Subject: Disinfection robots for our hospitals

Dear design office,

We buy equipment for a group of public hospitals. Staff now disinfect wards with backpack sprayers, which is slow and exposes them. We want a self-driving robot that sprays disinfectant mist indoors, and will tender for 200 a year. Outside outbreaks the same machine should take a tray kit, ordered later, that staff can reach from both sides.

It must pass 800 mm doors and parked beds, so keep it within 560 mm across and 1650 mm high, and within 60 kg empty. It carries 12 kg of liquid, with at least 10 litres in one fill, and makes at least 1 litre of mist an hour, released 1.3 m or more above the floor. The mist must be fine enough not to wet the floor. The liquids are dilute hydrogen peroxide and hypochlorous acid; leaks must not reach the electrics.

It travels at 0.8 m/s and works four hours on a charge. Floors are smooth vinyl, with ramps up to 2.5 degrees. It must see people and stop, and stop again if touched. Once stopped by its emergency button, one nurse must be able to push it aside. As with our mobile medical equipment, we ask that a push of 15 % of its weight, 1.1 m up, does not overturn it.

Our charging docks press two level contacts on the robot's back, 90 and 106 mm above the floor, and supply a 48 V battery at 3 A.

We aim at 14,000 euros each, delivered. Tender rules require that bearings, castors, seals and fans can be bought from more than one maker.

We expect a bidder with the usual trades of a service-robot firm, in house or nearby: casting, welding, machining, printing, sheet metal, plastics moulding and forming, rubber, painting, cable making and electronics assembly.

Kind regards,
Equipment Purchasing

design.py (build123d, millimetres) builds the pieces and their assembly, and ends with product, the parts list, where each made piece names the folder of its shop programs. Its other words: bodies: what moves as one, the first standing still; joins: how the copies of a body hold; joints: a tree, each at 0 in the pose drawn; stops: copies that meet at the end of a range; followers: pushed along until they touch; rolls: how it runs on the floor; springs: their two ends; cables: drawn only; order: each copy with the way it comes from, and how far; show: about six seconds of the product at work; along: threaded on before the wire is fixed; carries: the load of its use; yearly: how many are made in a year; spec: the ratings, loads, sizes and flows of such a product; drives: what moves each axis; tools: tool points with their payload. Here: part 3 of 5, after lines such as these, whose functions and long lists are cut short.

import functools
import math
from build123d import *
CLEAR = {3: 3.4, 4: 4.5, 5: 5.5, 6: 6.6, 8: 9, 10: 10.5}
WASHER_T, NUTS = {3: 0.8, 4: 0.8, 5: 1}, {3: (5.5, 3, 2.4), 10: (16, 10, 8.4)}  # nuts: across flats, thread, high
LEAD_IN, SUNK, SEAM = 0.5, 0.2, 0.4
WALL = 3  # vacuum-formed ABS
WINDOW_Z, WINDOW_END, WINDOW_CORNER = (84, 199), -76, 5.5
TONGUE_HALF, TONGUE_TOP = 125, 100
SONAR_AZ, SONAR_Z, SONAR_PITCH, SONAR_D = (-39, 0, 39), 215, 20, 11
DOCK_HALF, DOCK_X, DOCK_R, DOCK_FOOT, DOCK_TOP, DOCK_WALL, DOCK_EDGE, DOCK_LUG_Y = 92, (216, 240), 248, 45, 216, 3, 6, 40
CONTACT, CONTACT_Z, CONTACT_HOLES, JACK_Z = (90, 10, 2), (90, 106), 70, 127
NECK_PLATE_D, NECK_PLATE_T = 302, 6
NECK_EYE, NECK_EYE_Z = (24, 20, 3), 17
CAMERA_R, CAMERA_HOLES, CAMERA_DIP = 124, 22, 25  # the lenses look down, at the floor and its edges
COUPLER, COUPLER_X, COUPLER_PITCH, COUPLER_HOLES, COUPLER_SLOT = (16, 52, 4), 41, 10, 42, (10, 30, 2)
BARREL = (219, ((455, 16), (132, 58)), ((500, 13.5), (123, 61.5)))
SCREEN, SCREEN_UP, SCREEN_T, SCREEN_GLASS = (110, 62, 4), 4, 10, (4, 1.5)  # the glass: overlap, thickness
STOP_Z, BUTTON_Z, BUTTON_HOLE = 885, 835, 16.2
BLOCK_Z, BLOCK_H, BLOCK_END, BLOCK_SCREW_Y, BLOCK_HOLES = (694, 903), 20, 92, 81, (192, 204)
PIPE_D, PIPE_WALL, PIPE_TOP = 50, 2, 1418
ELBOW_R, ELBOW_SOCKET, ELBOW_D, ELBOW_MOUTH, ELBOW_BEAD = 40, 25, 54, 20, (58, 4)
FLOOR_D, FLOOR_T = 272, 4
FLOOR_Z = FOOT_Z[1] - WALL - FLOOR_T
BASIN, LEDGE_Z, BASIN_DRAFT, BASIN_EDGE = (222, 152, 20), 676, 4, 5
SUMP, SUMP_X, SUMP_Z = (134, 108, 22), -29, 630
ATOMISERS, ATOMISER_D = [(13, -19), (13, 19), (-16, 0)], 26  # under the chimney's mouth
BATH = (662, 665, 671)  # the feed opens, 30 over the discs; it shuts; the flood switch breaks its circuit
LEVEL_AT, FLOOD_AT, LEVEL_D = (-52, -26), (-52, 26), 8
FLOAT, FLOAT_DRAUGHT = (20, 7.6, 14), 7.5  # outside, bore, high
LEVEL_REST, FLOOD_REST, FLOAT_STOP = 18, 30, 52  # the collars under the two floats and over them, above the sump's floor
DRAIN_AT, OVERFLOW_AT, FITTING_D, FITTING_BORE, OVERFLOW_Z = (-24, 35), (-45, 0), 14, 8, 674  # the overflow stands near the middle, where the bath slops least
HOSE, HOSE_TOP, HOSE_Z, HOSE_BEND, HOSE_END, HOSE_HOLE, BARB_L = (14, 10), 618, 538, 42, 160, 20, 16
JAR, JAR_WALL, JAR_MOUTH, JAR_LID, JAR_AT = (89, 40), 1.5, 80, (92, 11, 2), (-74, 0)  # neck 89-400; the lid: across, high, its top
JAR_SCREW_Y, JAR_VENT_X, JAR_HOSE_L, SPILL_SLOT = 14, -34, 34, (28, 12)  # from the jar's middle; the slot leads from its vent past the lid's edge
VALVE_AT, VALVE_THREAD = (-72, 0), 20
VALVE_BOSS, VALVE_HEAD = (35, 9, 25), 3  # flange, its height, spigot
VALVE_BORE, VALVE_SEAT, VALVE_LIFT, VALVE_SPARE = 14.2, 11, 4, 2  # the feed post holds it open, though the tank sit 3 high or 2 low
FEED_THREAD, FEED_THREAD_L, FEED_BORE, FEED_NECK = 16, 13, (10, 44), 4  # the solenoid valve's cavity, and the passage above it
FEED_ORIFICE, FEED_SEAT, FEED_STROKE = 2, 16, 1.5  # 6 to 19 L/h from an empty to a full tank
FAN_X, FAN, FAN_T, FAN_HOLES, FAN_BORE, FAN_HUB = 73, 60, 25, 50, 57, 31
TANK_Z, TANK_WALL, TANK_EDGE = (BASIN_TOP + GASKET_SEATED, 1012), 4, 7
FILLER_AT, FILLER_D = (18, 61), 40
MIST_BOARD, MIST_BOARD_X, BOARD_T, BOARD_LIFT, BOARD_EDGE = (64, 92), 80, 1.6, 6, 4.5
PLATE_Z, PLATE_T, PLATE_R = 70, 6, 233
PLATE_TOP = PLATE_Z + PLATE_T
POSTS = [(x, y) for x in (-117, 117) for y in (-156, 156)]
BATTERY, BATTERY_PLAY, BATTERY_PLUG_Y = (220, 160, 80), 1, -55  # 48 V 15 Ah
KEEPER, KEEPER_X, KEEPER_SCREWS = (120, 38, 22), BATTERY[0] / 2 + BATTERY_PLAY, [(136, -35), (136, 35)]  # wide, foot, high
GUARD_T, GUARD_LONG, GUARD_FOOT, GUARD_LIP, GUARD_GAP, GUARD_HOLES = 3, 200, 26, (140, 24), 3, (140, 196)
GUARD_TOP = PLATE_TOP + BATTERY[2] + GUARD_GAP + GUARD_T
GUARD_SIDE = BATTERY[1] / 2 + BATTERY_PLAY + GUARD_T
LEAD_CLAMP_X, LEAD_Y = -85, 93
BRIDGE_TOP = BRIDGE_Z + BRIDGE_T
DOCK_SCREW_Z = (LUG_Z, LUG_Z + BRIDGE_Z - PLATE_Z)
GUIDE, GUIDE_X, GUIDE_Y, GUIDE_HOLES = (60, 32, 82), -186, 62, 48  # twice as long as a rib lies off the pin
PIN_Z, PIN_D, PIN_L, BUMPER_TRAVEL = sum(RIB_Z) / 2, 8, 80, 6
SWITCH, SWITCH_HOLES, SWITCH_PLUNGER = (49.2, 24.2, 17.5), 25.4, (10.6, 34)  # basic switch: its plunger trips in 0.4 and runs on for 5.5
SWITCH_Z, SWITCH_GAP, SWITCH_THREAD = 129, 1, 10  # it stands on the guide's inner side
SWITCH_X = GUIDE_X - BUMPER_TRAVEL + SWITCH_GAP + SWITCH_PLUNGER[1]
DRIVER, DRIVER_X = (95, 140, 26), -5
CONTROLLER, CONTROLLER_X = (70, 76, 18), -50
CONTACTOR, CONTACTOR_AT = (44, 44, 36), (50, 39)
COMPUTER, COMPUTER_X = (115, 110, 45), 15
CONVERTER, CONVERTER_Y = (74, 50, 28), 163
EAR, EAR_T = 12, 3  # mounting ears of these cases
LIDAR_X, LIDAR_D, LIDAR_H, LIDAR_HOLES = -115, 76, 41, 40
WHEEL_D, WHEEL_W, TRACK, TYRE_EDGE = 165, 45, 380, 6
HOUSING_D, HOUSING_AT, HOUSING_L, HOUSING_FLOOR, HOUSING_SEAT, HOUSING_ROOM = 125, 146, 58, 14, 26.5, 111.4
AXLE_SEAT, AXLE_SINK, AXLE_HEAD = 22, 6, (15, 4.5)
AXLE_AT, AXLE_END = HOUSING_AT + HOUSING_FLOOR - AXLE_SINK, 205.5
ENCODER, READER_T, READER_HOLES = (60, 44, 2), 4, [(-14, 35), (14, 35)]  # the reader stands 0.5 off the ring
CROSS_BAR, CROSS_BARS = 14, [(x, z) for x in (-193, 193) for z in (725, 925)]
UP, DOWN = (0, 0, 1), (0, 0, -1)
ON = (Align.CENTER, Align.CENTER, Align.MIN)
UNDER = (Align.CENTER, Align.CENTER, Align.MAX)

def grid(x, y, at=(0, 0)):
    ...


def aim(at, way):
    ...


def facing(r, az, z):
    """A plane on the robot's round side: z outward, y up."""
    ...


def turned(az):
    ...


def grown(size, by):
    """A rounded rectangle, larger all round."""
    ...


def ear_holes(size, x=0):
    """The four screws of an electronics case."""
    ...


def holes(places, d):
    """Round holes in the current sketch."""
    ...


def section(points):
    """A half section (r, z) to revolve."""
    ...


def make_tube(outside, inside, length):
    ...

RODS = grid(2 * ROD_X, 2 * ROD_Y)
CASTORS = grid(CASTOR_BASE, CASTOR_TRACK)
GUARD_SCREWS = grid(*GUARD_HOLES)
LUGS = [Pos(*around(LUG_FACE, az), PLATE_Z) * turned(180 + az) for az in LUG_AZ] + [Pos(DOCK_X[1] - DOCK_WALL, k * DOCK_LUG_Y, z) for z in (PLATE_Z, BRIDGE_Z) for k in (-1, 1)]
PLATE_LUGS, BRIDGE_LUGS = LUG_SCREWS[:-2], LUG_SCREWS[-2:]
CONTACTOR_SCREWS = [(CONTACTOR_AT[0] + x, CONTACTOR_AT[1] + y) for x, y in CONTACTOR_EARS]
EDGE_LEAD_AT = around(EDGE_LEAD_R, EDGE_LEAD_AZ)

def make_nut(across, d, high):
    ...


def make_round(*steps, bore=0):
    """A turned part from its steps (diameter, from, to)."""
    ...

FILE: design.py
def make_switch_plunger():
    with BuildPart() as plunger:
        with Locations(aim((*SWITCH_PLUNGER, SWITCH[2] / 2), (0, -1, 0))):
            Cylinder(4, 16, align=ON)
    return plunger.part


def sockets(places, way):
    """Keyed sockets on a case."""
    with Locations(*[aim(at, way) for at in places]):
        Box(7, 7, SOCKET_OUT, align=ON)


def make_unit(size, ports, ears=None, hole=CLEAR[4], fins=0):
    """An electronics case with mounting ears, cooling grooves and sockets."""
    ears = ears or ear_holes(size)
    with BuildPart() as unit:
        with BuildSketch():
            RectangleRounded(*size[:2], 4)
        extrude(amount=size[2])
        if fins:
            with Locations((0, 0, size[2])):
                with GridLocations(size[0] / (fins + 1), 0, fins, 1):
                    Box(3, size[1], 8, mode=Mode.SUBTRACT)
        with BuildSketch():
            RectangleRounded(max(size[0], 2 * max(x for x, _ in ears) + EAR), max(size[1], 2 * max(y for _, y in ears) + EAR), 4)
            holes(ears, hole)
        extrude(amount=EAR_T)
        for way, places in ports.items():
            sockets(places, way)
    return unit.part


FORE, AFT, LEFT, RIGHT = (-1, 0, 0), (1, 0, 0), (0, -1, 0), (0, 1, 0)
SOCKET_OUT, MOTOR_LEAD, ENCODER_LEAD = 4, 50, 44
DRIVER_PORTS = {FORE: [(-DRIVER[0] / 2, y, 13) for y in (-52, 52, -36, 36)], UP: [(25, -38, DRIVER[2]), (-38, 7, DRIVER[2])]}
CONTROLLER_PORTS = {
    FORE: [(-CONTROLLER[0] / 2, y, 10) for y in range(-30, 31, 10)],
    AFT: [(CONTROLLER[0] / 2, y, 10) for y in (-20, 20, -7, 7)],
    UP: [(x, y, CONTROLLER[2]) for x, y in ((-14, -7), (-25, -25), (-20, 7))],
}
CONTACTOR_PORTS = {LEFT: [(x, -CONTACTOR[1] / 2, 32) for x in (-8, 8)]}  # main contact; coil and auxiliary contact
COUPLER_PORTS = {way: [(0, k * COUPLER_PITCH, z) for k in (-1, 0, 1)] for way, z in ((UP, COUPLER[2]), (DOWN, -NECK_PLATE_T))}
MODULE_PORTS = {
    "Face display": {DOWN: [(-14, 0, -6)]},
    "Depth camera": {LEFT: [(14, -8, -5.5)]},
    "Touch screen": {DOWN: [(-23, -20, -SCREEN_T)]},
    "Roof camera": {FORE: [(-9, 0, -4)]},
    "Readout": {DOWN: [(-40, -15, -6)]},
}
COMPUTER_PORTS = {
    FORE: [(-COMPUTER[0] / 2, y, z) for y, z in ((0, 20), (-7, 34))],
    AFT: [(COMPUTER[0] / 2, 36, 30)],
    UP: [(x - COMPUTER_X, y, COMPUTER[2]) for x, y in ((-15, -10), (-15, 0), (-15, 10), (20, -10), (20, 20), (-30, -22), (-30, 38), (-30, -38), (10, 46))],
}
CONVERTER_PORTS = {UP: [(x, 0, CONVERTER[2]) for x in (22, -22)]}
BATTERY_PORTS = {AFT: [(BATTERY[0] / 2, k * BATTERY_PLUG_Y, 35) for k in (1, -1)]}  # power, data


def make_battery():
    with BuildPart() as pack:
        with BuildSketch():
            RectangleRounded(*BATTERY[:2], 6)
        extrude(amount=BATTERY[2])
        with BuildSketch(Plane.XY.offset(55)):
            with Locations((BATTERY[0] / 2, 0)):
                RectangleRounded(70, 110, 14)
                RectangleRounded(52, 92, 5, mode=Mode.SUBTRACT)
        extrude(amount=12)  # the handle
        with Locations(aim(BATTERY_PORTS[AFT][0], AFT)):
            Box(10, 16, SOCKET_OUT, align=ON)
        sockets(BATTERY_PORTS[AFT][1:], AFT)
    return pack.part


def make_neck_coupler():
    """Passes three keyed plugs through the neck plate, z = 0."""
    with BuildPart() as coupler:
        with BuildSketch():
            RectangleRounded(*COUPLER[:2], 3)
            holes([(0, k * COUPLER_HOLES / 2) for k in (-1, 1)], CLEAR[3])
        extrude(amount=COUPLER[2])
        with BuildSketch():
            RectangleRounded(*grown(COUPLER_SLOT, -0.5))
        extrude(amount=-NECK_PLATE_T)
        for way, places in COUPLER_PORTS.items():
            sockets(places, way)
    return coupler.part


def make_lidar_base():
    with BuildPart() as base:
        add(make_round((LIDAR_D, -14, 0), (12, -30, -14)))
        with GridLocations(LIDAR_HOLES, LIDAR_HOLES, 2, 2):
            Hole(1.5, 8)
    return base.part


def make_lidar_head():
    with BuildPart() as head:
        add(make_round((LIDAR_D - 4, -LIDAR_H, -14.5)))
        fillet(head.edges().group_by(Axis.Z)[0], 5)
        with Locations((0, 0, -14.5)):
            Hole(6.05, 16)
        with Locations(*[aim((-LIDAR_D / 2, y, -28), FORE) for y in (-12, 12)]):
            Hole(5, 9)
    return head.part


def make_sonar():
    with BuildPart() as sonar:
        with GridLocations(SONAR_PITCH, 0, 2, 1):
            with Locations((0, 0, -1)):
                Cylinder(SONAR_D / 2, 11, align=UNDER)
        with Locations((0, 0, -12)):
            Box(40, 16, 3, align=UNDER)
    return sonar.part


def make_module(name, size, deep, *lenses):
    """A flat module behind a cover, with its socket; lenses: (x, diameter, height)."""
    with BuildPart() as module:
        with BuildSketch():
            RectangleRounded(*size)
        extrude(amount=-deep)
        for x, d, high in lenses:
            with Locations((x, 0)):
                Cylinder(d / 2, high, align=ON)
        for way, places in MODULE_PORTS[name].items():
            sockets(places, way)
    return module.part


def make_touch_screen():
    """Goes in from outside: its glass lies on the pod, so that a finger presses it home."""
    with BuildPart() as screen:
        add(make_module("Touch screen", SCREEN, SCREEN_T))
        with BuildSketch():
            RectangleRounded(*grown(SCREEN, SCREEN_GLASS[0]))
        extrude(amount=SCREEN_GLASS[1])
    return screen.part


CAMERA_EYE, CAMERA_LENS = Pos(0, NECK_EYE_Z, 10) * Rot(CAMERA_DIP, 0, 0), (14, 2.5)


def make_neck_camera(wide):
    """Stands on the neck plate: z outward, y up."""
    with BuildPart() as camera:
        with Locations((0, 0, -8)):
            Box(wide, 30, 22, align=(Align.CENTER, Align.MIN, Align.MIN))
        split(bisect_by=Plane(CAMERA_EYE), keep=Keep.BOTTOM)
        with Locations(CAMERA_EYE):
            Cylinder(CAMERA_LENS[0] / 2, CAMERA_LENS[1], align=ON)
        with Locations(*[aim((k * CAMERA_HOLES / 2, 0, -2), (0, -1, 0)) for k in (-1, 1)]):
            Hole(1.5, 8)
    return camera.part


def make_fan_frame():
    with BuildPart() as frame:
        with BuildSketch(Plane.XY, Plane.XY.offset(FAN_T - 4)):
            RectangleRounded(FAN, FAN, 4.2)
            holes(grid(FAN_HOLES, FAN_HOLES), 4.3)
        extrude(amount=4)
        Cylinder(FAN / 2 - 0.2, FAN_T, align=ON)
        Hole(FAN_BORE / 2)
        add(make_round((FAN_HUB, 0, 3), (8, 3, 16)))
        with PolarLocations((FAN_BORE + FAN_HUB) / 4, 3, -90):
            Box((FAN_BORE - FAN_HUB) / 2 + 2, 3.8, 3, align=ON)
    return frame.part


def make_fan_rotor():
    with BuildPart() as rotor:
        add(make_round((FAN_HUB, 3.4, FAN_T - 0.5)))
        for k in range(7):
            with Locations(turned(360 * k / 7) * Location((20, 0, 14), (45, 0, 0))):
                Box(17, 24, 1.2)
        Cylinder(FAN_BORE / 2 - 0.8, FAN_T, align=ON, mode=Mode.INTERSECT)
        Hole(4.05, 16.5)
    return rotor.part


def make_atomiser():
    """A 20 mm piezo disc in a sealed flange, its oscillator potted below."""
    with BuildPart() as atomiser:
        add(make_round((33, 0, 4), (ATOMISER_D, -10, 0), (24, -22, -10)))
        with Locations((0, 0, 4)):
            Hole(10, 2)
    return atomiser.part


def make_valve_body():
    """Screwed up into the boss, z = 0. Off the feed post, a spring in its cage and the liquid's head press the stem on its seat."""
    with BuildPart() as body:
        add(make_round((26, -VALVE_HEAD, 0), (VALVE_THREAD, 0, 13), (17, 13, 26), bore=3.2))
        add(make_round((9.5, 0, VALVE_SEAT), (14, VALVE_SEAT, 24)), mode=Mode.SUBTRACT)
        with Locations(aim((0, 0, -VALVE_HEAD), DOWN)):
            CounterSinkHole(VALVE_BORE / 2, VALVE_BORE / 2 + 1, VALVE_HEAD + VALVE_SEAT - 2, 90)
        with Locations((0, 0, 13)):
            Box(20, 6, 7, align=ON, mode=Mode.SUBTRACT)
    return body.part


def make_valve_stem():
    """Its disc's face lies on z = 0."""
    return make_round((12, 0, 2), (5, 2, 7), (3, 7, 17))


def make_feed_valve():
    """Screwed up into the feed post, z = 0: in at its sealed nose, out at its sides, with the coil below."""
    with BuildPart() as valve:
        add(make_round((22, -23, -4), (FEED_THREAD, -4, 10), (12, 10, 17), (FEED_BORE[0], 17, 26)))
        with Locations((0, 0, -4)):
            add(make_nut(22, FEED_THREAD, 4))
        add(make_round((6.1, -FEED_STROKE - 4, 11), (9, 11, FEED_SEAT), (FEED_ORIFICE, FEED_SEAT, 18), (5, 18, 26)), mode=Mode.SUBTRACT)
        with Locations(aim((0, 0, 14), (0, 1, 0))):
            Hole(1.75)
    return valve.part


def make_feed_plunger():
    """Shut as drawn: a spring presses its rubber tip on the orifice."""
    return make_round((6, -4, FEED_SEAT))


def make_float_stem(rest):
    return make_round((LEVEL_D, -12, 0), (15, 0, 4), (7, 4, FLOAT_STOP), (11, rest - 2, rest), (11, FLOAT_STOP, FLOAT_STOP + 2))


def make_jar():
    """Its mouth lies on z = 0."""
    d, high = JAR
    with BuildPart() as jar:
        Cylinder(d / 2, high, align=UNDER)
        fillet(jar.edges().group_by(Axis.Z)[0], 5)
        offset(amount=-JAR_WALL, openings=jar.faces().sort_by(Axis.Z)[-1])
        add(make_round((d, JAR_LID[2] - JAR_LID[1], 0), bore=JAR_MOUTH))
    return jar.part


def make_jar_lid():
    """Its top lies on z = 0. It grips the overflow's hose, and its umbrella vent stays shut against the fan."""
    d, high, top = JAR_LID
    with BuildPart() as lid:
        Cylinder(d / 2, high, align=UNDER)
        add(make_round((JAR[0], -high, -top)), mode=Mode.SUBTRACT)
        with GridLocations(0, 2 * JAR_SCREW_Y, 1, 2):
            Cylinder(5, high - 1, align=UNDER)
            Hole(2, 8)
        with Locations((OVERFLOW_AT[0] - JAR_AT[0], 0)):
            Hole(HOSE[0] / 2 - 0.2)
        with Locations((JAR_VENT_X, 0)):
            Cylinder(4.5, 1.5, align=ON)
    return lid.part


def make_fitting(high):
    """A bulkhead with a barb below; its mouth stands so high over the sump's floor."""
    foot = HOSE_TOP - SUMP_Z
    return make_round((HOSE[1] + 0.4, foot - BARB_L, foot), (FITTING_D, foot, high), (20, 0, 1.5), bore=FITTING_BORE)


def make_hose():
    """From its barb down and out to the right."""
    drop, run = HOSE_TOP - HOSE_Z, HOSE_END - DRAIN_AT[1]
    with BuildPart() as hose:
        with BuildLine(Plane.YZ) as path:
            FilletPolyline((0, 0), (0, -drop), (run, -drop), radius=HOSE_BEND)
        with BuildSketch():
            Circle(HOSE[0] / 2)
            Circle(HOSE[1] / 2, mode=Mode.SUBTRACT)
        sweep(path=path.wire())
    return hose.part


def make_hose_tie():
    with BuildPart() as tie:
        add(make_tube(HOSE[0] + 1.8, HOSE[0] - 0.2, 2.5))
        with Locations((HOSE[0] / 2 + 2, 0)):
            Box(3.5, 4.5, 2.5, align=ON)
    return tie.part


TAP_AT = 12  # the plug, from the hose's end


def make_tap_body():
    """Along z from the hose's end, y up."""
    with BuildPart() as body:
        add(make_round((HOSE[1] + 0.4, -BARB_L, 0), (15, 0, 2 * TAP_AT), (10, 2 * TAP_AT, 2 * TAP_AT + 8)))
        with Locations(aim((0, 0, TAP_AT), (0, 1, 0))):
            add(make_round((19, -10, 10)))
            add(make_round((13, -8, 10)), mode=Mode.SUBTRACT)
        Hole(3.5)
    return body.part


def make_tap_plug():
    """Shut as drawn: its bore and its handle lie across."""
    with BuildPart() as plug:
        with Locations(aim((0, 0, TAP_AT), (0, 1, 0))):
            add(make_round((12.96, -8, 13)))
        with Locations((0, 16, TAP_AT)):
            Box(30, 8, 5)
        with Locations(aim((0, 0, TAP_AT), AFT)):
            Hole(3.5)
    return plug.part


def make_filler_cap():
    """Its bead snaps under the tank's wall."""
    r = FILLER_D / 2 - 0.1
    with BuildPart() as cap:
        revolve(section([(1, 8), (r + 4, 8), (r + 4, 0), (r, 0), (r, -TANK_WALL - 0.3), (r + 0.6, -TANK_WALL - 1), (r - 0.5, -10), (r - 1.5, -10), (r - 1.5, 5), (1, 5)]), Axis.Z)
        fillet(cap.edges().group_by(Axis.Z)[-1].sort_by(SortBy.RADIUS)[-1], 3)
    return cap.part


def make_seal(bore, cord):
    with BuildPart() as ring:
        Torus((bore + cord) / 2, cord / 2)
    return ring.part

def make_elbow():
    """Solvent-weld elbow for 50 mm pipe, a bead round each socket; it blows the mist backward."""
    bead, wide = ELBOW_BEAD
    with BuildPart() as elbow:
        with BuildSketch():
            Circle(PIPE_D / 2 + 0.8)
            Circle(PIPE_D / 2 - PIPE_WALL, mode=Mode.SUBTRACT)
        revolve(axis=Axis((ELBOW_R, 0, 0), (0, 1, 0)), revolution_arc=90)
        for end, deep in ((aim((0, 0, 0), DOWN), ELBOW_SOCKET), (aim((ELBOW_R, 0, ELBOW_R), AFT), ELBOW_MOUTH)):
            with BuildPart(mode=Mode.PRIVATE) as socket:
                add(make_round((ELBOW_D, 0, deep), (bead, deep - wide, deep), bore=PIPE_D + 0.1))
                fillet(socket.edges().filter_by(GeomType.CIRCLE).group_by(SortBy.RADIUS)[-1], 1.5)
            add(end * socket.part)
    return elbow.part


# ================================================================ Catalogue units

CIRCULAR_GX_RING = 2  # pins on the circle
CIRCULAR_GX_MID = 0  # pins in the middle, 0 or 1
CIRCULAR_GX_PC = 7.6  # pins' circle
CIRCULAR_GX_PIND = 2  # pin diameter
CIRCULAR_GX_THREAD = 16  # thread, pitch 1 mm
CIRCULAR_GX_FRONT = 11.5  # from the panel's back to the front end
CIRCULAR_GX_FLANGE = 19  # flange diameter
CIRCULAR_GX_FT = 2.5  # flange thickness
CIRCULAR_GX_REAR = 16  # diameter behind the flange
CIRCULAR_GX_BACK = 7.5  # from the panel's back to the insert's end
CIRCULAR_GX_CUP = 4.5  # length of the solder cups
CIRCULAR_GX_L = 23.5  # length overall
CIRCULAR_GX_INSIDE = 13.2  # bore for the plug
CIRCULAR_GX_NUT = 18  # nut across flats
CIRCULAR_GX_NUTT = 2  # nut thickness


def make_circular_gx_shell():
    with BuildPart() as shell:
        with BuildSketch(Plane.XY.offset(-CIRCULAR_GX_BACK)):
            Circle(CIRCULAR_GX_REAR / 2)
        extrude(amount=CIRCULAR_GX_BACK)
        with BuildSketch(Plane.XY.offset(-CIRCULAR_GX_FT)):
            Circle(CIRCULAR_GX_FLANGE / 2)
        extrude(amount=CIRCULAR_GX_FT)
        with BuildSketch():
            Circle(CIRCULAR_GX_THREAD / 2)
        extrude(amount=CIRCULAR_GX_FRONT)
        chamfer(shell.faces().sort_by(Axis.Z)[-1].edges(), 0.4)
        Cylinder(CIRCULAR_GX_INSIDE / 2, 3 * CIRCULAR_GX_L, mode=Mode.SUBTRACT)
        with Locations((0, CIRCULAR_GX_INSIDE / 2, 0)):  # the slot for the plug's key
            Box(2.2, 1.2, CIRCULAR_GX_FRONT + 1, align=(Align.CENTER, Align.CENTER, Align.MIN), mode=Mode.SUBTRACT)
    return shell.part


def make_circular_gx_insert():
    with BuildPart() as insert:
        with Locations((0, 0, -CIRCULAR_GX_BACK)):
            Cylinder(CIRCULAR_GX_INSIDE / 2 - 0.03, CIRCULAR_GX_BACK + 1, align=(Align.CENTER, Align.CENTER, Align.MIN))
        with PolarLocations(CIRCULAR_GX_PC / 2, CIRCULAR_GX_RING, start_angle=90 + 180 / CIRCULAR_GX_RING):
            Cylinder(CIRCULAR_GX_PIND / 2 + 0.03, 3 * CIRCULAR_GX_L, mode=Mode.SUBTRACT)
        if CIRCULAR_GX_MID:
            Cylinder(CIRCULAR_GX_PIND / 2 + 0.03, 3 * CIRCULAR_GX_L, mode=Mode.SUBTRACT)
    return insert.part


def make_circular_gx_pins():
    with BuildPart() as pins:
        with BuildSketch(Plane.XY.offset(-CIRCULAR_GX_BACK - CIRCULAR_GX_CUP)) as ends:
            with PolarLocations(CIRCULAR_GX_PC / 2, CIRCULAR_GX_RING, start_angle=90 + 180 / CIRCULAR_GX_RING):
                Circle(CIRCULAR_GX_PIND / 2)
            if CIRCULAR_GX_MID:
                Circle(CIRCULAR_GX_PIND / 2)
        extrude(amount=CIRCULAR_GX_L - 2)
        chamfer(pins.faces().group_by(Axis.Z)[-1].edges(), 0.2 * CIRCULAR_GX_PIND)
        with BuildSketch(Plane.XY.offset(-CIRCULAR_GX_BACK - CIRCULAR_GX_CUP)):  # hollow ends for the solder
            with PolarLocations(CIRCULAR_GX_PC / 2, CIRCULAR_GX_RING, start_angle=90 + 180 / CIRCULAR_GX_RING):
                Circle(0.32 * CIRCULAR_GX_PIND)
            if CIRCULAR_GX_MID:
                Circle(0.32 * CIRCULAR_GX_PIND)
        extrude(amount=CIRCULAR_GX_CUP - 0.5, mode=Mode.SUBTRACT)
    return pins.part


def make_circular_gx_nut():
    with BuildPart() as nut:
        with BuildSketch(Plane.XY.offset(2)):
            RegularPolygon(CIRCULAR_GX_NUT / 2, 6, major_radius=False)
            Circle(CIRCULAR_GX_THREAD / 2 + 0.04, mode=Mode.SUBTRACT)
        extrude(amount=CIRCULAR_GX_NUTT)
    return nut.part


FRAMELESS_MOTOR_OD = 115  # stator's outer diameter
FRAMELESS_MOTOR_STACK = 25  # length of the lamination stack
FRAMELESS_MOTOR_LEN = 38.0  # stator's length over both end windings
FRAMELESS_MOTOR_GAP_D = 87  # stator's inner diameter
FRAMELESS_MOTOR_GAP = 0.6  # air gap between rotor and stator
FRAMELESS_MOTOR_BORE = 72  # rotor's bore
FRAMELESS_MOTOR_RIM = 2.8  # bare rim on the stack's end faces, outside the windings
FRAMELESS_MOTOR_SLOTS = 24  # stator slots
FRAMELESS_MOTOR_POLES = 28  # rotor poles
FRAMELESS_MOTOR_HALL = 3  # Hall sensors, hung from a board over the upper windings down to the rotor's magnets; 0 if none
FRAMELESS_MOTOR_BOARD = 2.5  # height that the sensor board adds at +z
FRAMELESS_MOTOR_WIRE = 2.6  # phase lead's outer diameter


def make_frameless_motor_stack():
    with BuildPart() as stack:
        with Locations((0, 0, FRAMELESS_MOTOR_STACK / 2)):
            Cylinder(FRAMELESS_MOTOR_OD / 2, FRAMELESS_MOTOR_STACK)
            Cylinder(FRAMELESS_MOTOR_GAP_D / 2, FRAMELESS_MOTOR_STACK, mode=Mode.SUBTRACT)
        with Locations((0, 0, FRAMELESS_MOTOR_STACK / 2)):
            with PolarLocations(FRAMELESS_MOTOR_GAP_D / 2, FRAMELESS_MOTOR_SLOTS):
                Box(2.4, 1.2, FRAMELESS_MOTOR_STACK, mode=Mode.SUBTRACT)  # slot mouths between the teeth
    return stack.part


def make_frameless_motor_windings():
    tall = (FRAMELESS_MOTOR_LEN - FRAMELESS_MOTOR_STACK) / 2
    outer, inner = FRAMELESS_MOTOR_OD / 2 - FRAMELESS_MOTOR_RIM, FRAMELESS_MOTOR_GAP_D / 2 + 1.3
    with BuildPart() as windings:
        for z in (-tall / 2, FRAMELESS_MOTOR_STACK + tall / 2):
            with Locations((0, 0, z)):
                Cylinder(outer, tall)
                Cylinder(inner, tall, mode=Mode.SUBTRACT)
        ends = windings.edges().filter_by(GeomType.CIRCLE).group_by(Axis.Z)
        chamfer(ends[0] + ends[-1], tall * 0.3)
        for z in (-tall, FRAMELESS_MOTOR_STACK + tall):
            with Locations((0, 0, z)):
                with PolarLocations((outer + inner) / 2, FRAMELESS_MOTOR_SLOTS):
                    Box(outer - inner + 2, 0.5 + FRAMELESS_MOTOR_OD / 150, tall * 1.5, mode=Mode.SUBTRACT)  # between the coils
    return windings.part


def make_frameless_motor_rotor():
    outer = FRAMELESS_MOTOR_GAP_D / 2 - FRAMELESS_MOTOR_GAP
    with BuildPart() as rotor:
        with Locations((0, 0, FRAMELESS_MOTOR_STACK / 2)):
            Cylinder(outer, FRAMELESS_MOTOR_STACK + 4)  # the magnets stand 2 mm out at each end
            Cylinder(FRAMELESS_MOTOR_BORE / 2, FRAMELESS_MOTOR_STACK + 4, mode=Mode.SUBTRACT)
            with PolarLocations(outer, FRAMELESS_MOTOR_POLES):
                Box((outer - FRAMELESS_MOTOR_BORE / 2) * 1.1, 0.5, FRAMELESS_MOTOR_STACK + 4, mode=Mode.SUBTRACT)  # between the magnets
    return rotor.part


def make_frameless_motor_leads():
    top = (FRAMELESS_MOTOR_LEN + FRAMELESS_MOTOR_STACK) / 2
    mid = (FRAMELESS_MOTOR_OD / 2 - FRAMELESS_MOTOR_RIM + FRAMELESS_MOTOR_GAP_D / 2 + 1.3) / 2
    with BuildPart() as leads:
        for k in (-1, 0, 1):  # three phases; the first 15 mm of about 300
            with Locations(Location((0, 0, 0), (0, 0, 180 + (k + 0.5) * 360 / FRAMELESS_MOTOR_SLOTS)) * Location((mid, 0, top + 7.5))):
                Cylinder(FRAMELESS_MOTOR_WIRE / 2, 15)
        if FRAMELESS_MOTOR_HALL:
            with BuildPart(mode=Mode.ADD):
                with Locations((0, 0, top + 0.6)):
                    Cylinder(mid + 2, 1.2)
                    Cylinder(FRAMELESS_MOTOR_GAP_D / 2 + 0.4, 1.2, mode=Mode.SUBTRACT)
                    Box(FRAMELESS_MOTOR_OD, FRAMELESS_MOTOR_OD, 9, align=(Align.MAX, Align.CENTER, Align.CENTER), mode=Mode.SUBTRACT)
                for k in (-1, 0, 1):  # the sensors reach down beside the magnets' ends, 120 electrical degrees apart
                    with Locations(Location((0, 0, 0), (0, 0, k * 240 / FRAMELESS_MOTOR_POLES)) * Location((FRAMELESS_MOTOR_GAP_D / 2 + 0.65, 0, FRAMELESS_MOTOR_STACK + 0.2))):
                        Box(1, 2.8, top + 0.8 - FRAMELESS_MOTOR_STACK, align=(Align.CENTER, Align.CENTER, Align.MIN))
                for k in (-2, -1, 0, 1, 2):
                    with Locations((mid, k * 1.4, top + FRAMELESS_MOTOR_BOARD / 2)):
                        Box(1.2, 1.2, FRAMELESS_MOTOR_BOARD)  # pads of the five thin sensor leads
    return leads.part


HEXAGON_STANDOFF_M = 4  # thread, major diameter
HEXAGON_STANDOFF_L = 30  # length
HEXAGON_STANDOFF_AF = 7  # width across flats
HEXAGON_STANDOFF_DEPTH = 10  # thread depth from each end; half of L where it runs right through


def make_hexagon_standoff_standoff():
    up = (Align.CENTER, Align.CENTER, Align.MIN)
    with BuildPart() as standoff:
        Cylinder(0.59 * HEXAGON_STANDOFF_AF, HEXAGON_STANDOFF_L, align=up)
        chamfer(standoff.edges().filter_by(GeomType.CIRCLE), 0.08 * HEXAGON_STANDOFF_AF)  # turned ends, which cut the hexagon's corners
        with BuildSketch():
            RegularPolygon(HEXAGON_STANDOFF_AF / 2, 6, major_radius=False, rotation=30)
        extrude(amount=HEXAGON_STANDOFF_L, mode=Mode.INTERSECT)
        with Locations((0, 0, 0), (0, 0, HEXAGON_STANDOFF_L - HEXAGON_STANDOFF_DEPTH)):
            Cylinder(HEXAGON_STANDOFF_M / 2, HEXAGON_STANDOFF_DEPTH, align=up, mode=Mode.SUBTRACT)  # threads, at their major diameter
    return standoff.part


STEM_CASTOR_D = 50  # wheel diameter
STEM_CASTOR_W = 18  # tread width
STEM_CASTOR_H = 70  # height from the floor to the head's top
STEM_CASTOR_OFF = 22  # axle's distance from the swivel axis
STEM_CASTOR_HEAD = 36  # swivel head diameter
STEM_CASTOR_CUP = 4  # height of the head's fixed cup
STEM_CASTOR_T = 2  # sheet thickness of the fork
STEM_CASTOR_KING = 12  # diameter of the king pin
STEM_CASTOR_STEM = 10  # stem diameter
STEM_CASTOR_STEML = 15  # stem length above the head
STEM_CASTOR_HUB = 22  # room between the fork's legs, the hub's length
STEM_CASTOR_AXLE = 6  # axle diameter


def make_stem_castor_head():
    with BuildPart() as head:
        Cylinder(STEM_CASTOR_HEAD / 2, STEM_CASTOR_CUP, align=UNDER)
        fillet(head.edges().sort_by(Axis.Z)[-1], STEM_CASTOR_CUP * 0.5)
        Cylinder(STEM_CASTOR_KING / 2, STEM_CASTOR_CUP + STEM_CASTOR_T + 2.4, align=UNDER)
        with Locations((0, 0, -STEM_CASTOR_CUP - STEM_CASTOR_T - 0.4)):
            Cylinder(STEM_CASTOR_KING / 2 + 2.5, 2, align=UNDER)  # the king pin's riveted end, under the fork
        Cylinder(STEM_CASTOR_STEM / 2, STEM_CASTOR_STEML, align=ON)
        chamfer(head.edges().sort_by(Axis.Z)[-1], 1)
    return head.part


def make_stem_castor_fork():
    top = -STEM_CASTOR_CUP - 0.2
    axle = STEM_CASTOR_D / 2 - STEM_CASTOR_H
    with BuildPart() as fork:
        with BuildSketch(Plane.XY.offset(top)):
            Circle(STEM_CASTOR_HEAD / 2)
            Rectangle(STEM_CASTOR_HEAD * 0.7, STEM_CASTOR_HUB + 2 * STEM_CASTOR_T)
        extrude(amount=-STEM_CASTOR_T)
        for s in (-1, 1):  # the legs trail back to the axle
            with BuildSketch(Plane.XZ.offset(s * (STEM_CASTOR_HUB + STEM_CASTOR_T) / 2)):
                with Locations((0, top - STEM_CASTOR_T / 2)):
                    Rectangle(STEM_CASTOR_HEAD * 0.7, STEM_CASTOR_T)
                with Locations((STEM_CASTOR_OFF, axle)):
                    Circle(STEM_CASTOR_AXLE * 1.3)
                make_hull()
            extrude(amount=STEM_CASTOR_T / 2, both=True)
        with Locations(Location((STEM_CASTOR_OFF, 0, axle), (90, 0, 0))):
            Cylinder(STEM_CASTOR_AXLE / 2, STEM_CASTOR_HUB + 2 * STEM_CASTOR_T)
            Cylinder(STEM_CASTOR_AXLE * 0.85, STEM_CASTOR_HUB + 2 * STEM_CASTOR_T + STEM_CASTOR_AXLE * 0.8)  # axle heads
            Cylinder(STEM_CASTOR_AXLE * 0.85, STEM_CASTOR_HUB, mode=Mode.SUBTRACT)
            Cylinder(STEM_CASTOR_AXLE / 2, STEM_CASTOR_HUB)
        Cylinder(STEM_CASTOR_KING / 2 + 0.1, 2 * (STEM_CASTOR_CUP + STEM_CASTOR_T + 0.2), mode=Mode.SUBTRACT)
    return fork.part


def make_stem_castor_wheel():
    with BuildPart() as wheel:
        with Locations(Location((STEM_CASTOR_OFF, 0, STEM_CASTOR_D / 2 - STEM_CASTOR_H), (90, 0, 0))):
            Cylinder(STEM_CASTOR_D / 2, STEM_CASTOR_W)
            fillet(wheel.edges().filter_by(GeomType.CIRCLE), STEM_CASTOR_W * 0.2)
            Cylinder(STEM_CASTOR_D * 0.37, STEM_CASTOR_W, mode=Mode.SUBTRACT)
            Cylinder(STEM_CASTOR_D * 0.37, STEM_CASTOR_W * 0.5)  # the wheel's web, set in from the tread
            Cylinder(STEM_CASTOR_AXLE * 1.15, STEM_CASTOR_HUB - 0.4)
            Cylinder(STEM_CASTOR_AXLE / 2 + 0.1, STEM_CASTOR_HUB, mode=Mode.SUBTRACT)
    return wheel.part


RING_TERMINAL_HOLE = 3.2  # hole in the ring
RING_TERMINAL_B = 5.7  # ring's outer diameter
RING_TERMINAL_T = 0.75  # ring thickness
RING_TERMINAL_F = 5  # from the stud's axis to the sleeve
RING_TERMINAL_H = 10  # sleeve length
RING_TERMINAL_BARREL = 3.3  # barrel's outer diameter; its bore is BARREL - 2 T
RING_TERMINAL_BARRELL = 4.8  # barrel length
RING_TERMINAL_SLEEVE = 4.3  # sleeve diameter before crimping


def make_ring_terminal_terminal():
    with BuildPart() as terminal:
        with BuildSketch():
            Circle(RING_TERMINAL_B / 2)
            with Locations((RING_TERMINAL_F / 2 - 0.1, 0)):
                Rectangle(RING_TERMINAL_F - 0.2, 0.85 * RING_TERMINAL_BARREL)  # the neck, which runs into the barrel
            Circle(RING_TERMINAL_HOLE / 2, mode=Mode.SUBTRACT)
        extrude(amount=RING_TERMINAL_T)
        with BuildSketch(Plane.YZ.offset(RING_TERMINAL_F - 0.8)):
            with Locations((0, RING_TERMINAL_BARREL / 2)):
                Circle(RING_TERMINAL_BARREL / 2)
                Circle(RING_TERMINAL_BARREL / 2 - RING_TERMINAL_T, mode=Mode.SUBTRACT)
        extrude(amount=RING_TERMINAL_BARRELL)
    return terminal.part


def make_ring_terminal_sleeve():
    with BuildPart() as sleeve:
        with BuildSketch(Plane.YZ.offset(RING_TERMINAL_F)):
            with Locations((0, RING_TERMINAL_BARREL / 2)):
                Circle(RING_TERMINAL_SLEEVE / 2)
                Circle(RING_TERMINAL_BARREL / 2 + 0.03, mode=Mode.SUBTRACT)
        extrude(amount=RING_TERMINAL_H)
        fillet(sleeve.edges().filter_by(GeomType.CIRCLE).group_by(Axis.X)[-1].sort_by(SortBy.RADIUS)[-1], 0.2)
    return sleeve.part


SPRING_WASHER_OD = 6.2  # outer diameter, greatest
SPRING_WASHER_S = 0.8  # thickness, pressed flat
SPRING_WASHER_B = 1.3  # width of the section


def make_spring_washer_washer():
    with BuildPart() as washer:
        Cylinder(SPRING_WASHER_OD / 2, SPRING_WASHER_S, align=(Align.CENTER, Align.CENTER, Align.MIN))
        Cylinder(SPRING_WASHER_OD / 2 - SPRING_WASHER_B, 3 * SPRING_WASHER_S, mode=Mode.SUBTRACT)
        with Locations(Location((SPRING_WASHER_OD / 2, 0, SPRING_WASHER_S / 2), (30, 0, 0))):  # the slanting split
            Box(SPRING_WASHER_OD / 2, 0.12 * SPRING_WASHER_B + 0.1, 4 * SPRING_WASHER_S, mode=Mode.SUBTRACT)
    return washer.part


SPEAKER_D = 50  # outside diameter
SPEAKER_H = 16  # depth over all
SPEAKER_RIM = 3  # width of the gasket on the rim
SPEAKER_RIM_H = 1  # gasket thickness
SPEAKER_TRAY = 8  # basket depth, rim to floor
SPEAKER_FLOOR = 39  # diameter of the basket's floor
SPEAKER_CUP = 25  # magnet cup diameter
SPEAKER_VENT = 5  # vents in the floor


def make_speaker_basket():
    a, b, g = SPEAKER_D / 2 - SPEAKER_RIM - 0.8, SPEAKER_FLOOR / 2, -SPEAKER_RIM_H
    with BuildPart() as basket:
        with BuildSketch(Plane.XZ):  # 0.5 mm sheet, pressed to a tray with a flat rim
            with BuildLine():
                Polyline((0, -SPEAKER_TRAY), (b, -SPEAKER_TRAY), (a, g), (SPEAKER_D / 2, g), (SPEAKER_D / 2, g - 0.5), (a + 0.5, g - 0.5), (b + 0.4, -SPEAKER_TRAY - 0.5), (0, -SPEAKER_TRAY - 0.5), close=True)
            make_face()
        revolve(axis=Axis.Z)
        with PolarLocations((SPEAKER_CUP + SPEAKER_FLOOR) / 4, 6):
            Cylinder(SPEAKER_VENT / 2, 100, mode=Mode.SUBTRACT)
        with Locations((0, 0, -SPEAKER_H)):
            Cylinder(SPEAKER_CUP / 2, SPEAKER_H - SPEAKER_TRAY, align=(Align.CENTER, Align.CENTER, Align.MIN))  # the magnet in its cup
        fillet(basket.edges().group_by(Axis.Z)[0], 0.5)
    return basket.part


def make_speaker_cone():
    a, g, c = SPEAKER_D / 2 - SPEAKER_RIM, -SPEAKER_RIM_H, SPEAKER_CUP * 0.36
    roll, low = 0.07 * SPEAKER_D, -SPEAKER_TRAY + 0.6
    with BuildPart() as cone:
        with BuildSketch(Plane.XZ):  # rim, roll, cone and dome: one curve drawn twice, 0.25 mm apart
            with BuildLine():
                for up in (0, 0.25):
                    Line((a - 0.02, g + up), (a - 0.8, g + up))
                    ThreePointArc((a - 0.8, g + up), (a - 0.8 - roll / 2, g + up + 0.1 * roll), (a - 0.8 - roll, g + up))
                    Line((a - 0.8 - roll, g + up), (c, low + up))
                    ThreePointArc((c, low + up), (c / 2, low + up + 0.19 * c), (0, low + up + 0.25 * c))
                Line((a - 0.02, g), (a - 0.02, g + 0.25))
                Line((0, low + 0.25 * c), (0, low + 0.25 * c + 0.25))
            make_face()
        revolve(axis=Axis.Z)
    return cone.part


def make_speaker_gasket():
    with BuildPart() as gasket:
        Cylinder(SPEAKER_D / 2, SPEAKER_RIM_H, align=(Align.CENTER, Align.CENTER, Align.MAX))
        Cylinder(SPEAKER_D / 2 - SPEAKER_RIM, SPEAKER_RIM_H, align=(Align.CENTER, Align.CENTER, Align.MAX), mode=Mode.SUBTRACT)
    return gasket.part


def make_speaker_terminals():
    wide = (SPEAKER_FLOOR - SPEAKER_CUP) / 2 - 0.6
    with BuildPart() as terminals:
        with Locations((0, -(SPEAKER_FLOOR + SPEAKER_CUP) / 4, -SPEAKER_TRAY - 0.5)):
            Box(SPEAKER_CUP * 0.38, wide, 0.6, align=(Align.CENTER, Align.CENTER, Align.MAX))
        with Locations((-SPEAKER_CUP * 0.1, -(SPEAKER_FLOOR + SPEAKER_CUP) / 4, -SPEAKER_TRAY - 1.1), (SPEAKER_CUP * 0.1, -(SPEAKER_FLOOR + SPEAKER_CUP) / 4, -SPEAKER_TRAY - 1.1)):
            Cylinder(min(wide, SPEAKER_CUP * 0.2) * 0.4, 0.2, align=(Align.CENTER, Align.CENTER, Align.MAX))  # solder
    return terminals.part


EMERGENCY_STOP_D = 16  # threaded body in the hole
EMERGENCY_STOP_COLLAR = 20  # collar diameter
EMERGENCY_STOP_COLLAR_H = 5  # collar height
EMERGENCY_STOP_HEAD = 30  # mushroom head diameter
EMERGENCY_STOP_HEAD_H = 14  # head height
EMERGENCY_STOP_RISE = 27  # head's top above the panel, without a key
EMERGENCY_STOP_TRAVEL = 4  # travel to the latch
EMERGENCY_STOP_KEY_D = 0  # lock barrel in the head, 0 for twist release
EMERGENCY_STOP_PANEL = 2  # panel thickness that it is drawn for
EMERGENCY_STOP_MAX_PANEL = 3.5  # thickest panel
EMERGENCY_STOP_NUT = 20  # fixing ring diameter
EMERGENCY_STOP_NUT_H = 4  # fixing ring height
EMERGENCY_STOP_DEEP = 28  # depth behind the panel's front, without solder tabs
EMERGENCY_STOP_BLOCK_W = 8.8  # width of one contact block
EMERGENCY_STOP_BLOCK_L = 17.8  # length of the contact blocks
EMERGENCY_STOP_BLOCKS = 2  # contact blocks side by side
EMERGENCY_STOP_SCREW = 0  # head of a terminal screw, turned from behind (0: solder tabs)
EMERGENCY_STOP_TERM_W = 2.8  # solder tab's width (0: screw terminals)
EMERGENCY_STOP_TERM_T = 0.5  # solder tab's thickness
EMERGENCY_STOP_TERM_L = 6  # solder tab's length


def make_emergency_stop_body():
    with BuildPart() as body:
        Cylinder(EMERGENCY_STOP_COLLAR / 2, EMERGENCY_STOP_COLLAR_H, align=(Align.CENTER, Align.CENTER, Align.MIN))
        fillet(body.edges().group_by(Axis.Z)[-1], 1.2)
        Cylinder(EMERGENCY_STOP_D / 2, EMERGENCY_STOP_MAX_PANEL + EMERGENCY_STOP_NUT_H + 2, rotation=(180, 0, 0), align=(Align.CENTER, Align.CENTER, Align.MIN))
        with Locations((0, 0, EMERGENCY_STOP_COLLAR_H)):
            Cylinder(0.41 * EMERGENCY_STOP_D + 0.15, 2 * EMERGENCY_STOP_TRAVEL + 2, mode=Mode.SUBTRACT)  # the head's stem slides here
    return body.part


def make_emergency_stop_head():
    with BuildPart() as head:
        with Locations((0, 0, EMERGENCY_STOP_RISE - EMERGENCY_STOP_HEAD_H / 2)):
            Cylinder(EMERGENCY_STOP_HEAD / 2, EMERGENCY_STOP_HEAD_H)
        fillet(head.edges().group_by(Axis.Z)[-1], 0.5 * EMERGENCY_STOP_HEAD_H)
        fillet(head.edges().group_by(Axis.Z)[0], 1.5)
        with Locations((0, 0, EMERGENCY_STOP_COLLAR_H - 0.8)):
            Cylinder(0.41 * EMERGENCY_STOP_D, EMERGENCY_STOP_RISE - EMERGENCY_STOP_COLLAR_H - 2, align=(Align.CENTER, Align.CENTER, Align.MIN))
        if EMERGENCY_STOP_KEY_D:
            with Locations((0, 0, EMERGENCY_STOP_RISE - 1)):
                Cylinder(EMERGENCY_STOP_KEY_D / 2, 5, align=(Align.CENTER, Align.CENTER, Align.MIN))
            with Locations((0, 0, EMERGENCY_STOP_RISE + 4)):
                Box(2, 0.55 * EMERGENCY_STOP_KEY_D, 6, mode=Mode.SUBTRACT)  # keyway
        else:
            with BuildSketch(Plane.XY.offset(EMERGENCY_STOP_RISE)):  # arrows that show the way to turn
                for a in (0, 120, 240):
                    SlotArc(CenterArc((0, 0), 0.19 * EMERGENCY_STOP_HEAD, a, 60), 0.035 * EMERGENCY_STOP_HEAD)
                    with Locations(Location((0.19 * EMERGENCY_STOP_HEAD * math.cos(math.radians(a)), 0.19 * EMERGENCY_STOP_HEAD * math.sin(math.radians(a)), 0), (0, 0, a + 30))):
                        RegularPolygon(0.07 * EMERGENCY_STOP_HEAD, 3)
            extrude(amount=-0.7, mode=Mode.SUBTRACT)
    return head.part


def make_emergency_stop_nut():
    with BuildPart() as nut:
        with Locations((0, 0, -EMERGENCY_STOP_PANEL - EMERGENCY_STOP_NUT_H / 2)):
            Cylinder(EMERGENCY_STOP_NUT / 2, EMERGENCY_STOP_NUT_H)
            with PolarLocations(EMERGENCY_STOP_NUT / 2, 12):
                Cylinder(0.05 * EMERGENCY_STOP_NUT, EMERGENCY_STOP_NUT_H, mode=Mode.SUBTRACT)
            Cylinder(EMERGENCY_STOP_D / 2, EMERGENCY_STOP_NUT_H, mode=Mode.SUBTRACT)
    return nut.part


def make_emergency_stop_contacts():
    top = -EMERGENCY_STOP_MAX_PANEL - EMERGENCY_STOP_NUT_H - 2
    with BuildPart() as contacts:
        with Locations((0, 0, top - 3)):
            Box(EMERGENCY_STOP_COLLAR, EMERGENCY_STOP_COLLAR, 6)  # coupling on the body's end
        fillet(contacts.edges().filter_by(Axis.Z), 2)
        with Locations((0, 0, (top - 6 - EMERGENCY_STOP_DEEP) / 2)):
            with GridLocations(EMERGENCY_STOP_BLOCK_W, 0, EMERGENCY_STOP_BLOCKS, 1):
                Box(EMERGENCY_STOP_BLOCK_W - 0.3, EMERGENCY_STOP_BLOCK_L, EMERGENCY_STOP_DEEP + top - 6)
        if EMERGENCY_STOP_SCREW:
            with GridLocations(EMERGENCY_STOP_BLOCK_W, EMERGENCY_STOP_BLOCK_L, EMERGENCY_STOP_BLOCKS, 2):
                with Locations((0, 0, 8 - EMERGENCY_STOP_DEEP)):
                    Box(4.5, 12, 4.5, mode=Mode.SUBTRACT)  # the wire goes in at the block's end
            with GridLocations(EMERGENCY_STOP_BLOCK_W, EMERGENCY_STOP_BLOCK_L - 10, EMERGENCY_STOP_BLOCKS, 2):
                with Locations((0, 0, -EMERGENCY_STOP_DEEP)):
                    Cylinder(EMERGENCY_STOP_SCREW / 2 + 0.5, 6, mode=Mode.SUBTRACT)
                with Locations((0, 0, 2.2 - EMERGENCY_STOP_DEEP)):
                    Cylinder(EMERGENCY_STOP_SCREW / 2, 2.4)  # terminal screw, sunk
                with Locations((0, 0, 1 - EMERGENCY_STOP_DEEP)):
                    Box(EMERGENCY_STOP_SCREW, 1, 1.6, mode=Mode.SUBTRACT)
        else:
            with Locations((0, 0, -EMERGENCY_STOP_DEEP - EMERGENCY_STOP_TERM_L / 2)):
                with GridLocations(EMERGENCY_STOP_BLOCK_W, EMERGENCY_STOP_BLOCK_L - 1.6 * EMERGENCY_STOP_TERM_W, EMERGENCY_STOP_BLOCKS, 2):
                    Box(EMERGENCY_STOP_TERM_W, EMERGENCY_STOP_TERM_T, EMERGENCY_STOP_TERM_L)
    return contacts.part


PANEL_PUSH_BUTTON_BARREL = 16  # barrel thread, major diameter
PANEL_PUSH_BUTTON_HEAD = 18  # head diameter
PANEL_PUSH_BUTTON_HEAD_H = 2  # head height
PANEL_PUSH_BUTTON_BUTTON = 12  # button diameter
PANEL_PUSH_BUTTON_RAISE = 0.3  # how far the button stands above the head
PANEL_PUSH_BUTTON_TRAVEL = 2.5  # button travel
PANEL_PUSH_BUTTON_THREAD_L = 15  # threaded length behind the panel's front
PANEL_PUSH_BUTTON_DEPTH = 26  # depth behind the panel's front, without the tabs
PANEL_PUSH_BUTTON_TABS = [[-4.0, 0], [0, 0], [4.0, 0]]  # tabs' places, x and y
PANEL_PUSH_BUTTON_TAB_L = 7  # tab length
PANEL_PUSH_BUTTON_NUT = 18  # nut across flats
PANEL_PUSH_BUTTON_PANEL = 2  # panel thickness for which the nut is drawn
PANEL_PUSH_BUTTON_RING = []  # diameter of the light ring, on lit sizes


def make_panel_push_button_body():
    with BuildPart() as body:
        with Locations((0, 0, PANEL_PUSH_BUTTON_HEAD_H / 2)):
            Cylinder(PANEL_PUSH_BUTTON_HEAD / 2, PANEL_PUSH_BUTTON_HEAD_H)
        chamfer(body.edges().sort_by(Axis.Z)[-1], 0.8)
        with Locations((0, 0, -PANEL_PUSH_BUTTON_THREAD_L / 2)):
            Cylinder(PANEL_PUSH_BUTTON_BARREL / 2, PANEL_PUSH_BUTTON_THREAD_L)
        with Locations((0, 0, -PANEL_PUSH_BUTTON_DEPTH / 2)):
            Cylinder(PANEL_PUSH_BUTTON_BARREL / 2 - 1, PANEL_PUSH_BUTTON_DEPTH)  # plastic switch block
        with Locations(*[(x, y, -PANEL_PUSH_BUTTON_DEPTH - PANEL_PUSH_BUTTON_TAB_L / 2) for x, y in PANEL_PUSH_BUTTON_TABS]):
            Box(0.5, 2.2 if PANEL_PUSH_BUTTON_BARREL < 14 else 2.8, PANEL_PUSH_BUTTON_TAB_L)
        with Locations(*[Location((x, y, -PANEL_PUSH_BUTTON_DEPTH - PANEL_PUSH_BUTTON_TAB_L + 2), (0, 90, 0)) for x, y in PANEL_PUSH_BUTTON_TABS]):
            Cylinder(0.6, 1, mode=Mode.SUBTRACT)
        for ring in PANEL_PUSH_BUTTON_RING:  # light ring round the button
            with Locations((0, 0, PANEL_PUSH_BUTTON_HEAD_H)):
                Cylinder(ring / 2, 0.5, mode=Mode.SUBTRACT)
        with Locations((0, 0, PANEL_PUSH_BUTTON_HEAD_H - 2.6 - PANEL_PUSH_BUTTON_TRAVEL)):
            Cylinder(PANEL_PUSH_BUTTON_BUTTON / 2 + 0.1, 9, align=(Align.CENTER, Align.CENTER, Align.MIN), mode=Mode.SUBTRACT)
    return body.part


def make_panel_push_button_button():
    with BuildPart() as button:
        with Locations((0, 0, PANEL_PUSH_BUTTON_HEAD_H - 2.5)):
            Cylinder(PANEL_PUSH_BUTTON_BUTTON / 2, 2.5 + PANEL_PUSH_BUTTON_RAISE, align=(Align.CENTER, Align.CENTER, Align.MIN))
        fillet(button.edges().sort_by(Axis.Z)[-1], 0.25)
    return button.part


def make_panel_push_button_nut():
    with BuildPart() as nut:
        with BuildSketch(Plane.XY.offset(-PANEL_PUSH_BUTTON_PANEL)):
            RegularPolygon(PANEL_PUSH_BUTTON_NUT / 2, 6, major_radius=False)
            Circle(PANEL_PUSH_BUTTON_BARREL / 2 + 0.04, mode=Mode.SUBTRACT)
        extrude(amount=-3)
    return nut.part


# ================================================================ Where every copy lies

HOME, BACK, FLIP = Location(), turned(180), Location((0, 0, 0), (180, 0, 0))
AXLE_Z, FLOOR_TOP, STATOR_AT = WHEEL_D / 2, FLOOR_Z + FLOOR_T, HOUSING_AT + HOUSING_SEAT
DRIVES = [Plane((0, 0, AXLE_Z), x_dir=(-side, 0, 0), z_dir=(0, side, 0)).location for side in (-1, 1)]
GUIDES = [(GUIDE_X, side * GUIDE_Y) for side in (-1, 1)]
PIN_SEAT = GUIDE_X + GUIDE[0] - PIN_L
SWITCHES = [Plane((SWITCH_X, side * (GUIDE_Y - (GUIDE[1] + SWITCH[2]) / 2) + SWITCH[2] / 2, SWITCH_Z), x_dir=UP, z_dir=LEFT).location for side in (-1, 1)]
LENS_Z = (TONGUE_TOP + WINDOW_Z[0]) / 2
LENS_SIDES = [Pos(0, 0, LENS_Z) * side for side in (HOME, FLIP)]
RODS_BY_SIDE = sorted(RODS, key=lambda rod: rod[1])
BARS = [Plane((x + math.copysign(CROSS_BAR / 2, x), 0, z), x_dir=UP, z_dir=(-x, 0, 0)).location for x, z in CROSS_BARS]
STRIPS = [facing(DOCK_X[1], 180, z).location for z in CONTACT_Z]
STRIP_STUDS = [strip * Pos(k * CONTACT_HOLES / 2, 0, -DOCK_WALL) * FLIP for k in (-1, 1) for strip in STRIPS]
TERMINALS = [stud * Pos(0, 0, WASHER_T[3] + NUTS[3][2]) for stud in STRIP_STUDS[2:]]
FLOAT_AT = BATH[1] - FLOAT_DRAUGHT - SUMP_Z
TAP = Plane((DRAIN_AT[0], HOSE_END, HOSE_Z), x_dir=FORE, z_dir=RIGHT).location
FITTINGS = [DRAIN_AT, OVERFLOW_AT]
MIST_TOP = FLOOR_TOP + BOARD_LIFT + BOARD_T
CORNERS = [HOME, FLIP, BACK, BACK * FLIP]
BLOCKS = [Pos(0, 0, z) * corner for z in BLOCK_Z for corner in CORNERS]
STOP, BUTTON = (facing(BARREL[0], 180, z).location for z in (STOP_Z, BUTTON_Z))
JACK = facing(DOCK_X[1] - DOCK_WALL, 180, JACK_Z).location
FAN_AT = Location((FAN_X, 0, LEDGE_Z - WALL), (180, 0, 0))
BUTTON_NUT = Pos(0, 0, 2 - WALL - 0.25)


def up(places, z):
    return [Pos(x, y, z) for x, y in places]


def down(places, z):
    return [Pos(x, y, z) * FLIP for x, y in places]


def on_drives(*places):
    """The left drive's copies, then the right one's."""
    return [drive * place for drive in DRIVES for place in places]


PLACES = {
    # Chassis
    "Bottom plate": [Pos(0, 0, PLATE_Z)],
    "Plate grommet": up([EDGE_LEAD_AT], PLATE_TOP),
    "Castor head": (castors := up(CASTORS, PLATE_Z)),
    "Castor fork": castors,
    "Castor wheel": castors,
    "Castor nut": up(CASTORS, PLATE_TOP),
    "Lug": LUGS,
    "Lug screw": up(PLATE_LUGS, PLATE_TOP - SUNK) + up(BRIDGE_LUGS, BRIDGE_TOP - SUNK),
    "Post": up(POSTS, PLATE_TOP),
    "Post screw": down(POSTS, PLATE_Z),
    "Battery": [Pos(0, 0, PLATE_TOP)],
    "Battery pad": [Pos(0, 0, PLATE_TOP + BATTERY[2])],
    "Battery keeper": [Pos(0, 0, PLATE_TOP)],
    "Thumb screw": up(KEEPER_SCREWS, PLATE_TOP + GUARD_T),
    "Battery guard": [Pos(0, 0, PLATE_TOP)],
    "Lead clamp": [Plane((LEAD_CLAMP_X, side * GUARD_SIDE, AXLE_Z + MOTOR_LEAD - 2), x_dir=AFT, z_dir=(0, side, 0)).location for side in (-1, 1)],
    "Guard screw": up(GUARD_SCREWS, PLATE_TOP + GUARD_T),
    "Controller": [Pos(CONTROLLER_X, 0, GUARD_TOP)],
    "Controller screw": up(ear_holes(CONTROLLER, CONTROLLER_X), GUARD_TOP + EAR_T),
    "Contactor": up([CONTACTOR_AT], GUARD_TOP),
    "Contactor screw": up(CONTACTOR_SCREWS, GUARD_TOP + EAR_T),
    "Dock block": [HOME],
    "Dock screw": [aim((DOCK_X[1], k * DOCK_LUG_Y, z), AFT) for z in DOCK_SCREW_Z for k in (-1, 1)],
    "Charging strip": STRIPS,
    "Strip screw": [stud * FLIP * Pos(0, 0, DOCK_WALL + CONTACT[2]) for stud in STRIP_STUDS],
    "Strip sleeve": [stud * FLIP for stud in STRIP_STUDS],
    "Strip washer": STRIP_STUDS,
    "Strip nut": [stud * Pos(0, 0, WASHER_T[3]) for stud in STRIP_STUDS],
    "Ring terminal": TERMINALS,
    "Terminal sleeve": TERMINALS,
    "Terminal lock washer": [ring * Pos(0, 0, RING_TERMINAL_T) for ring in TERMINALS],
    "Terminal nut": [ring * Pos(0, 0, RING_TERMINAL_T + SPRING_WASHER_S) for ring in TERMINALS],
    "Charging jack": [JACK],
    "Jack insert": [JACK],
    "Jack pins": [JACK],
    "Jack nut": [JACK * Pos(0, 0, 1)],
    # Wheel drives
    "Stator housing": on_drives(Pos(0, 0, HOUSING_AT)),
    "Axle": on_drives(Pos(0, 0, AXLE_AT)),
    "Axle screw": on_drives(*down([(0, 0)], HOUSING_AT + AXLE_HEAD[1])),
    "Encoder reader": on_drives(Pos(0, 0, HOUSING_AT + HOUSING_FLOOR)),
    "Reader screw": on_drives(*up(READER_HOLES, HOUSING_AT + HOUSING_FLOOR + READER_T)),
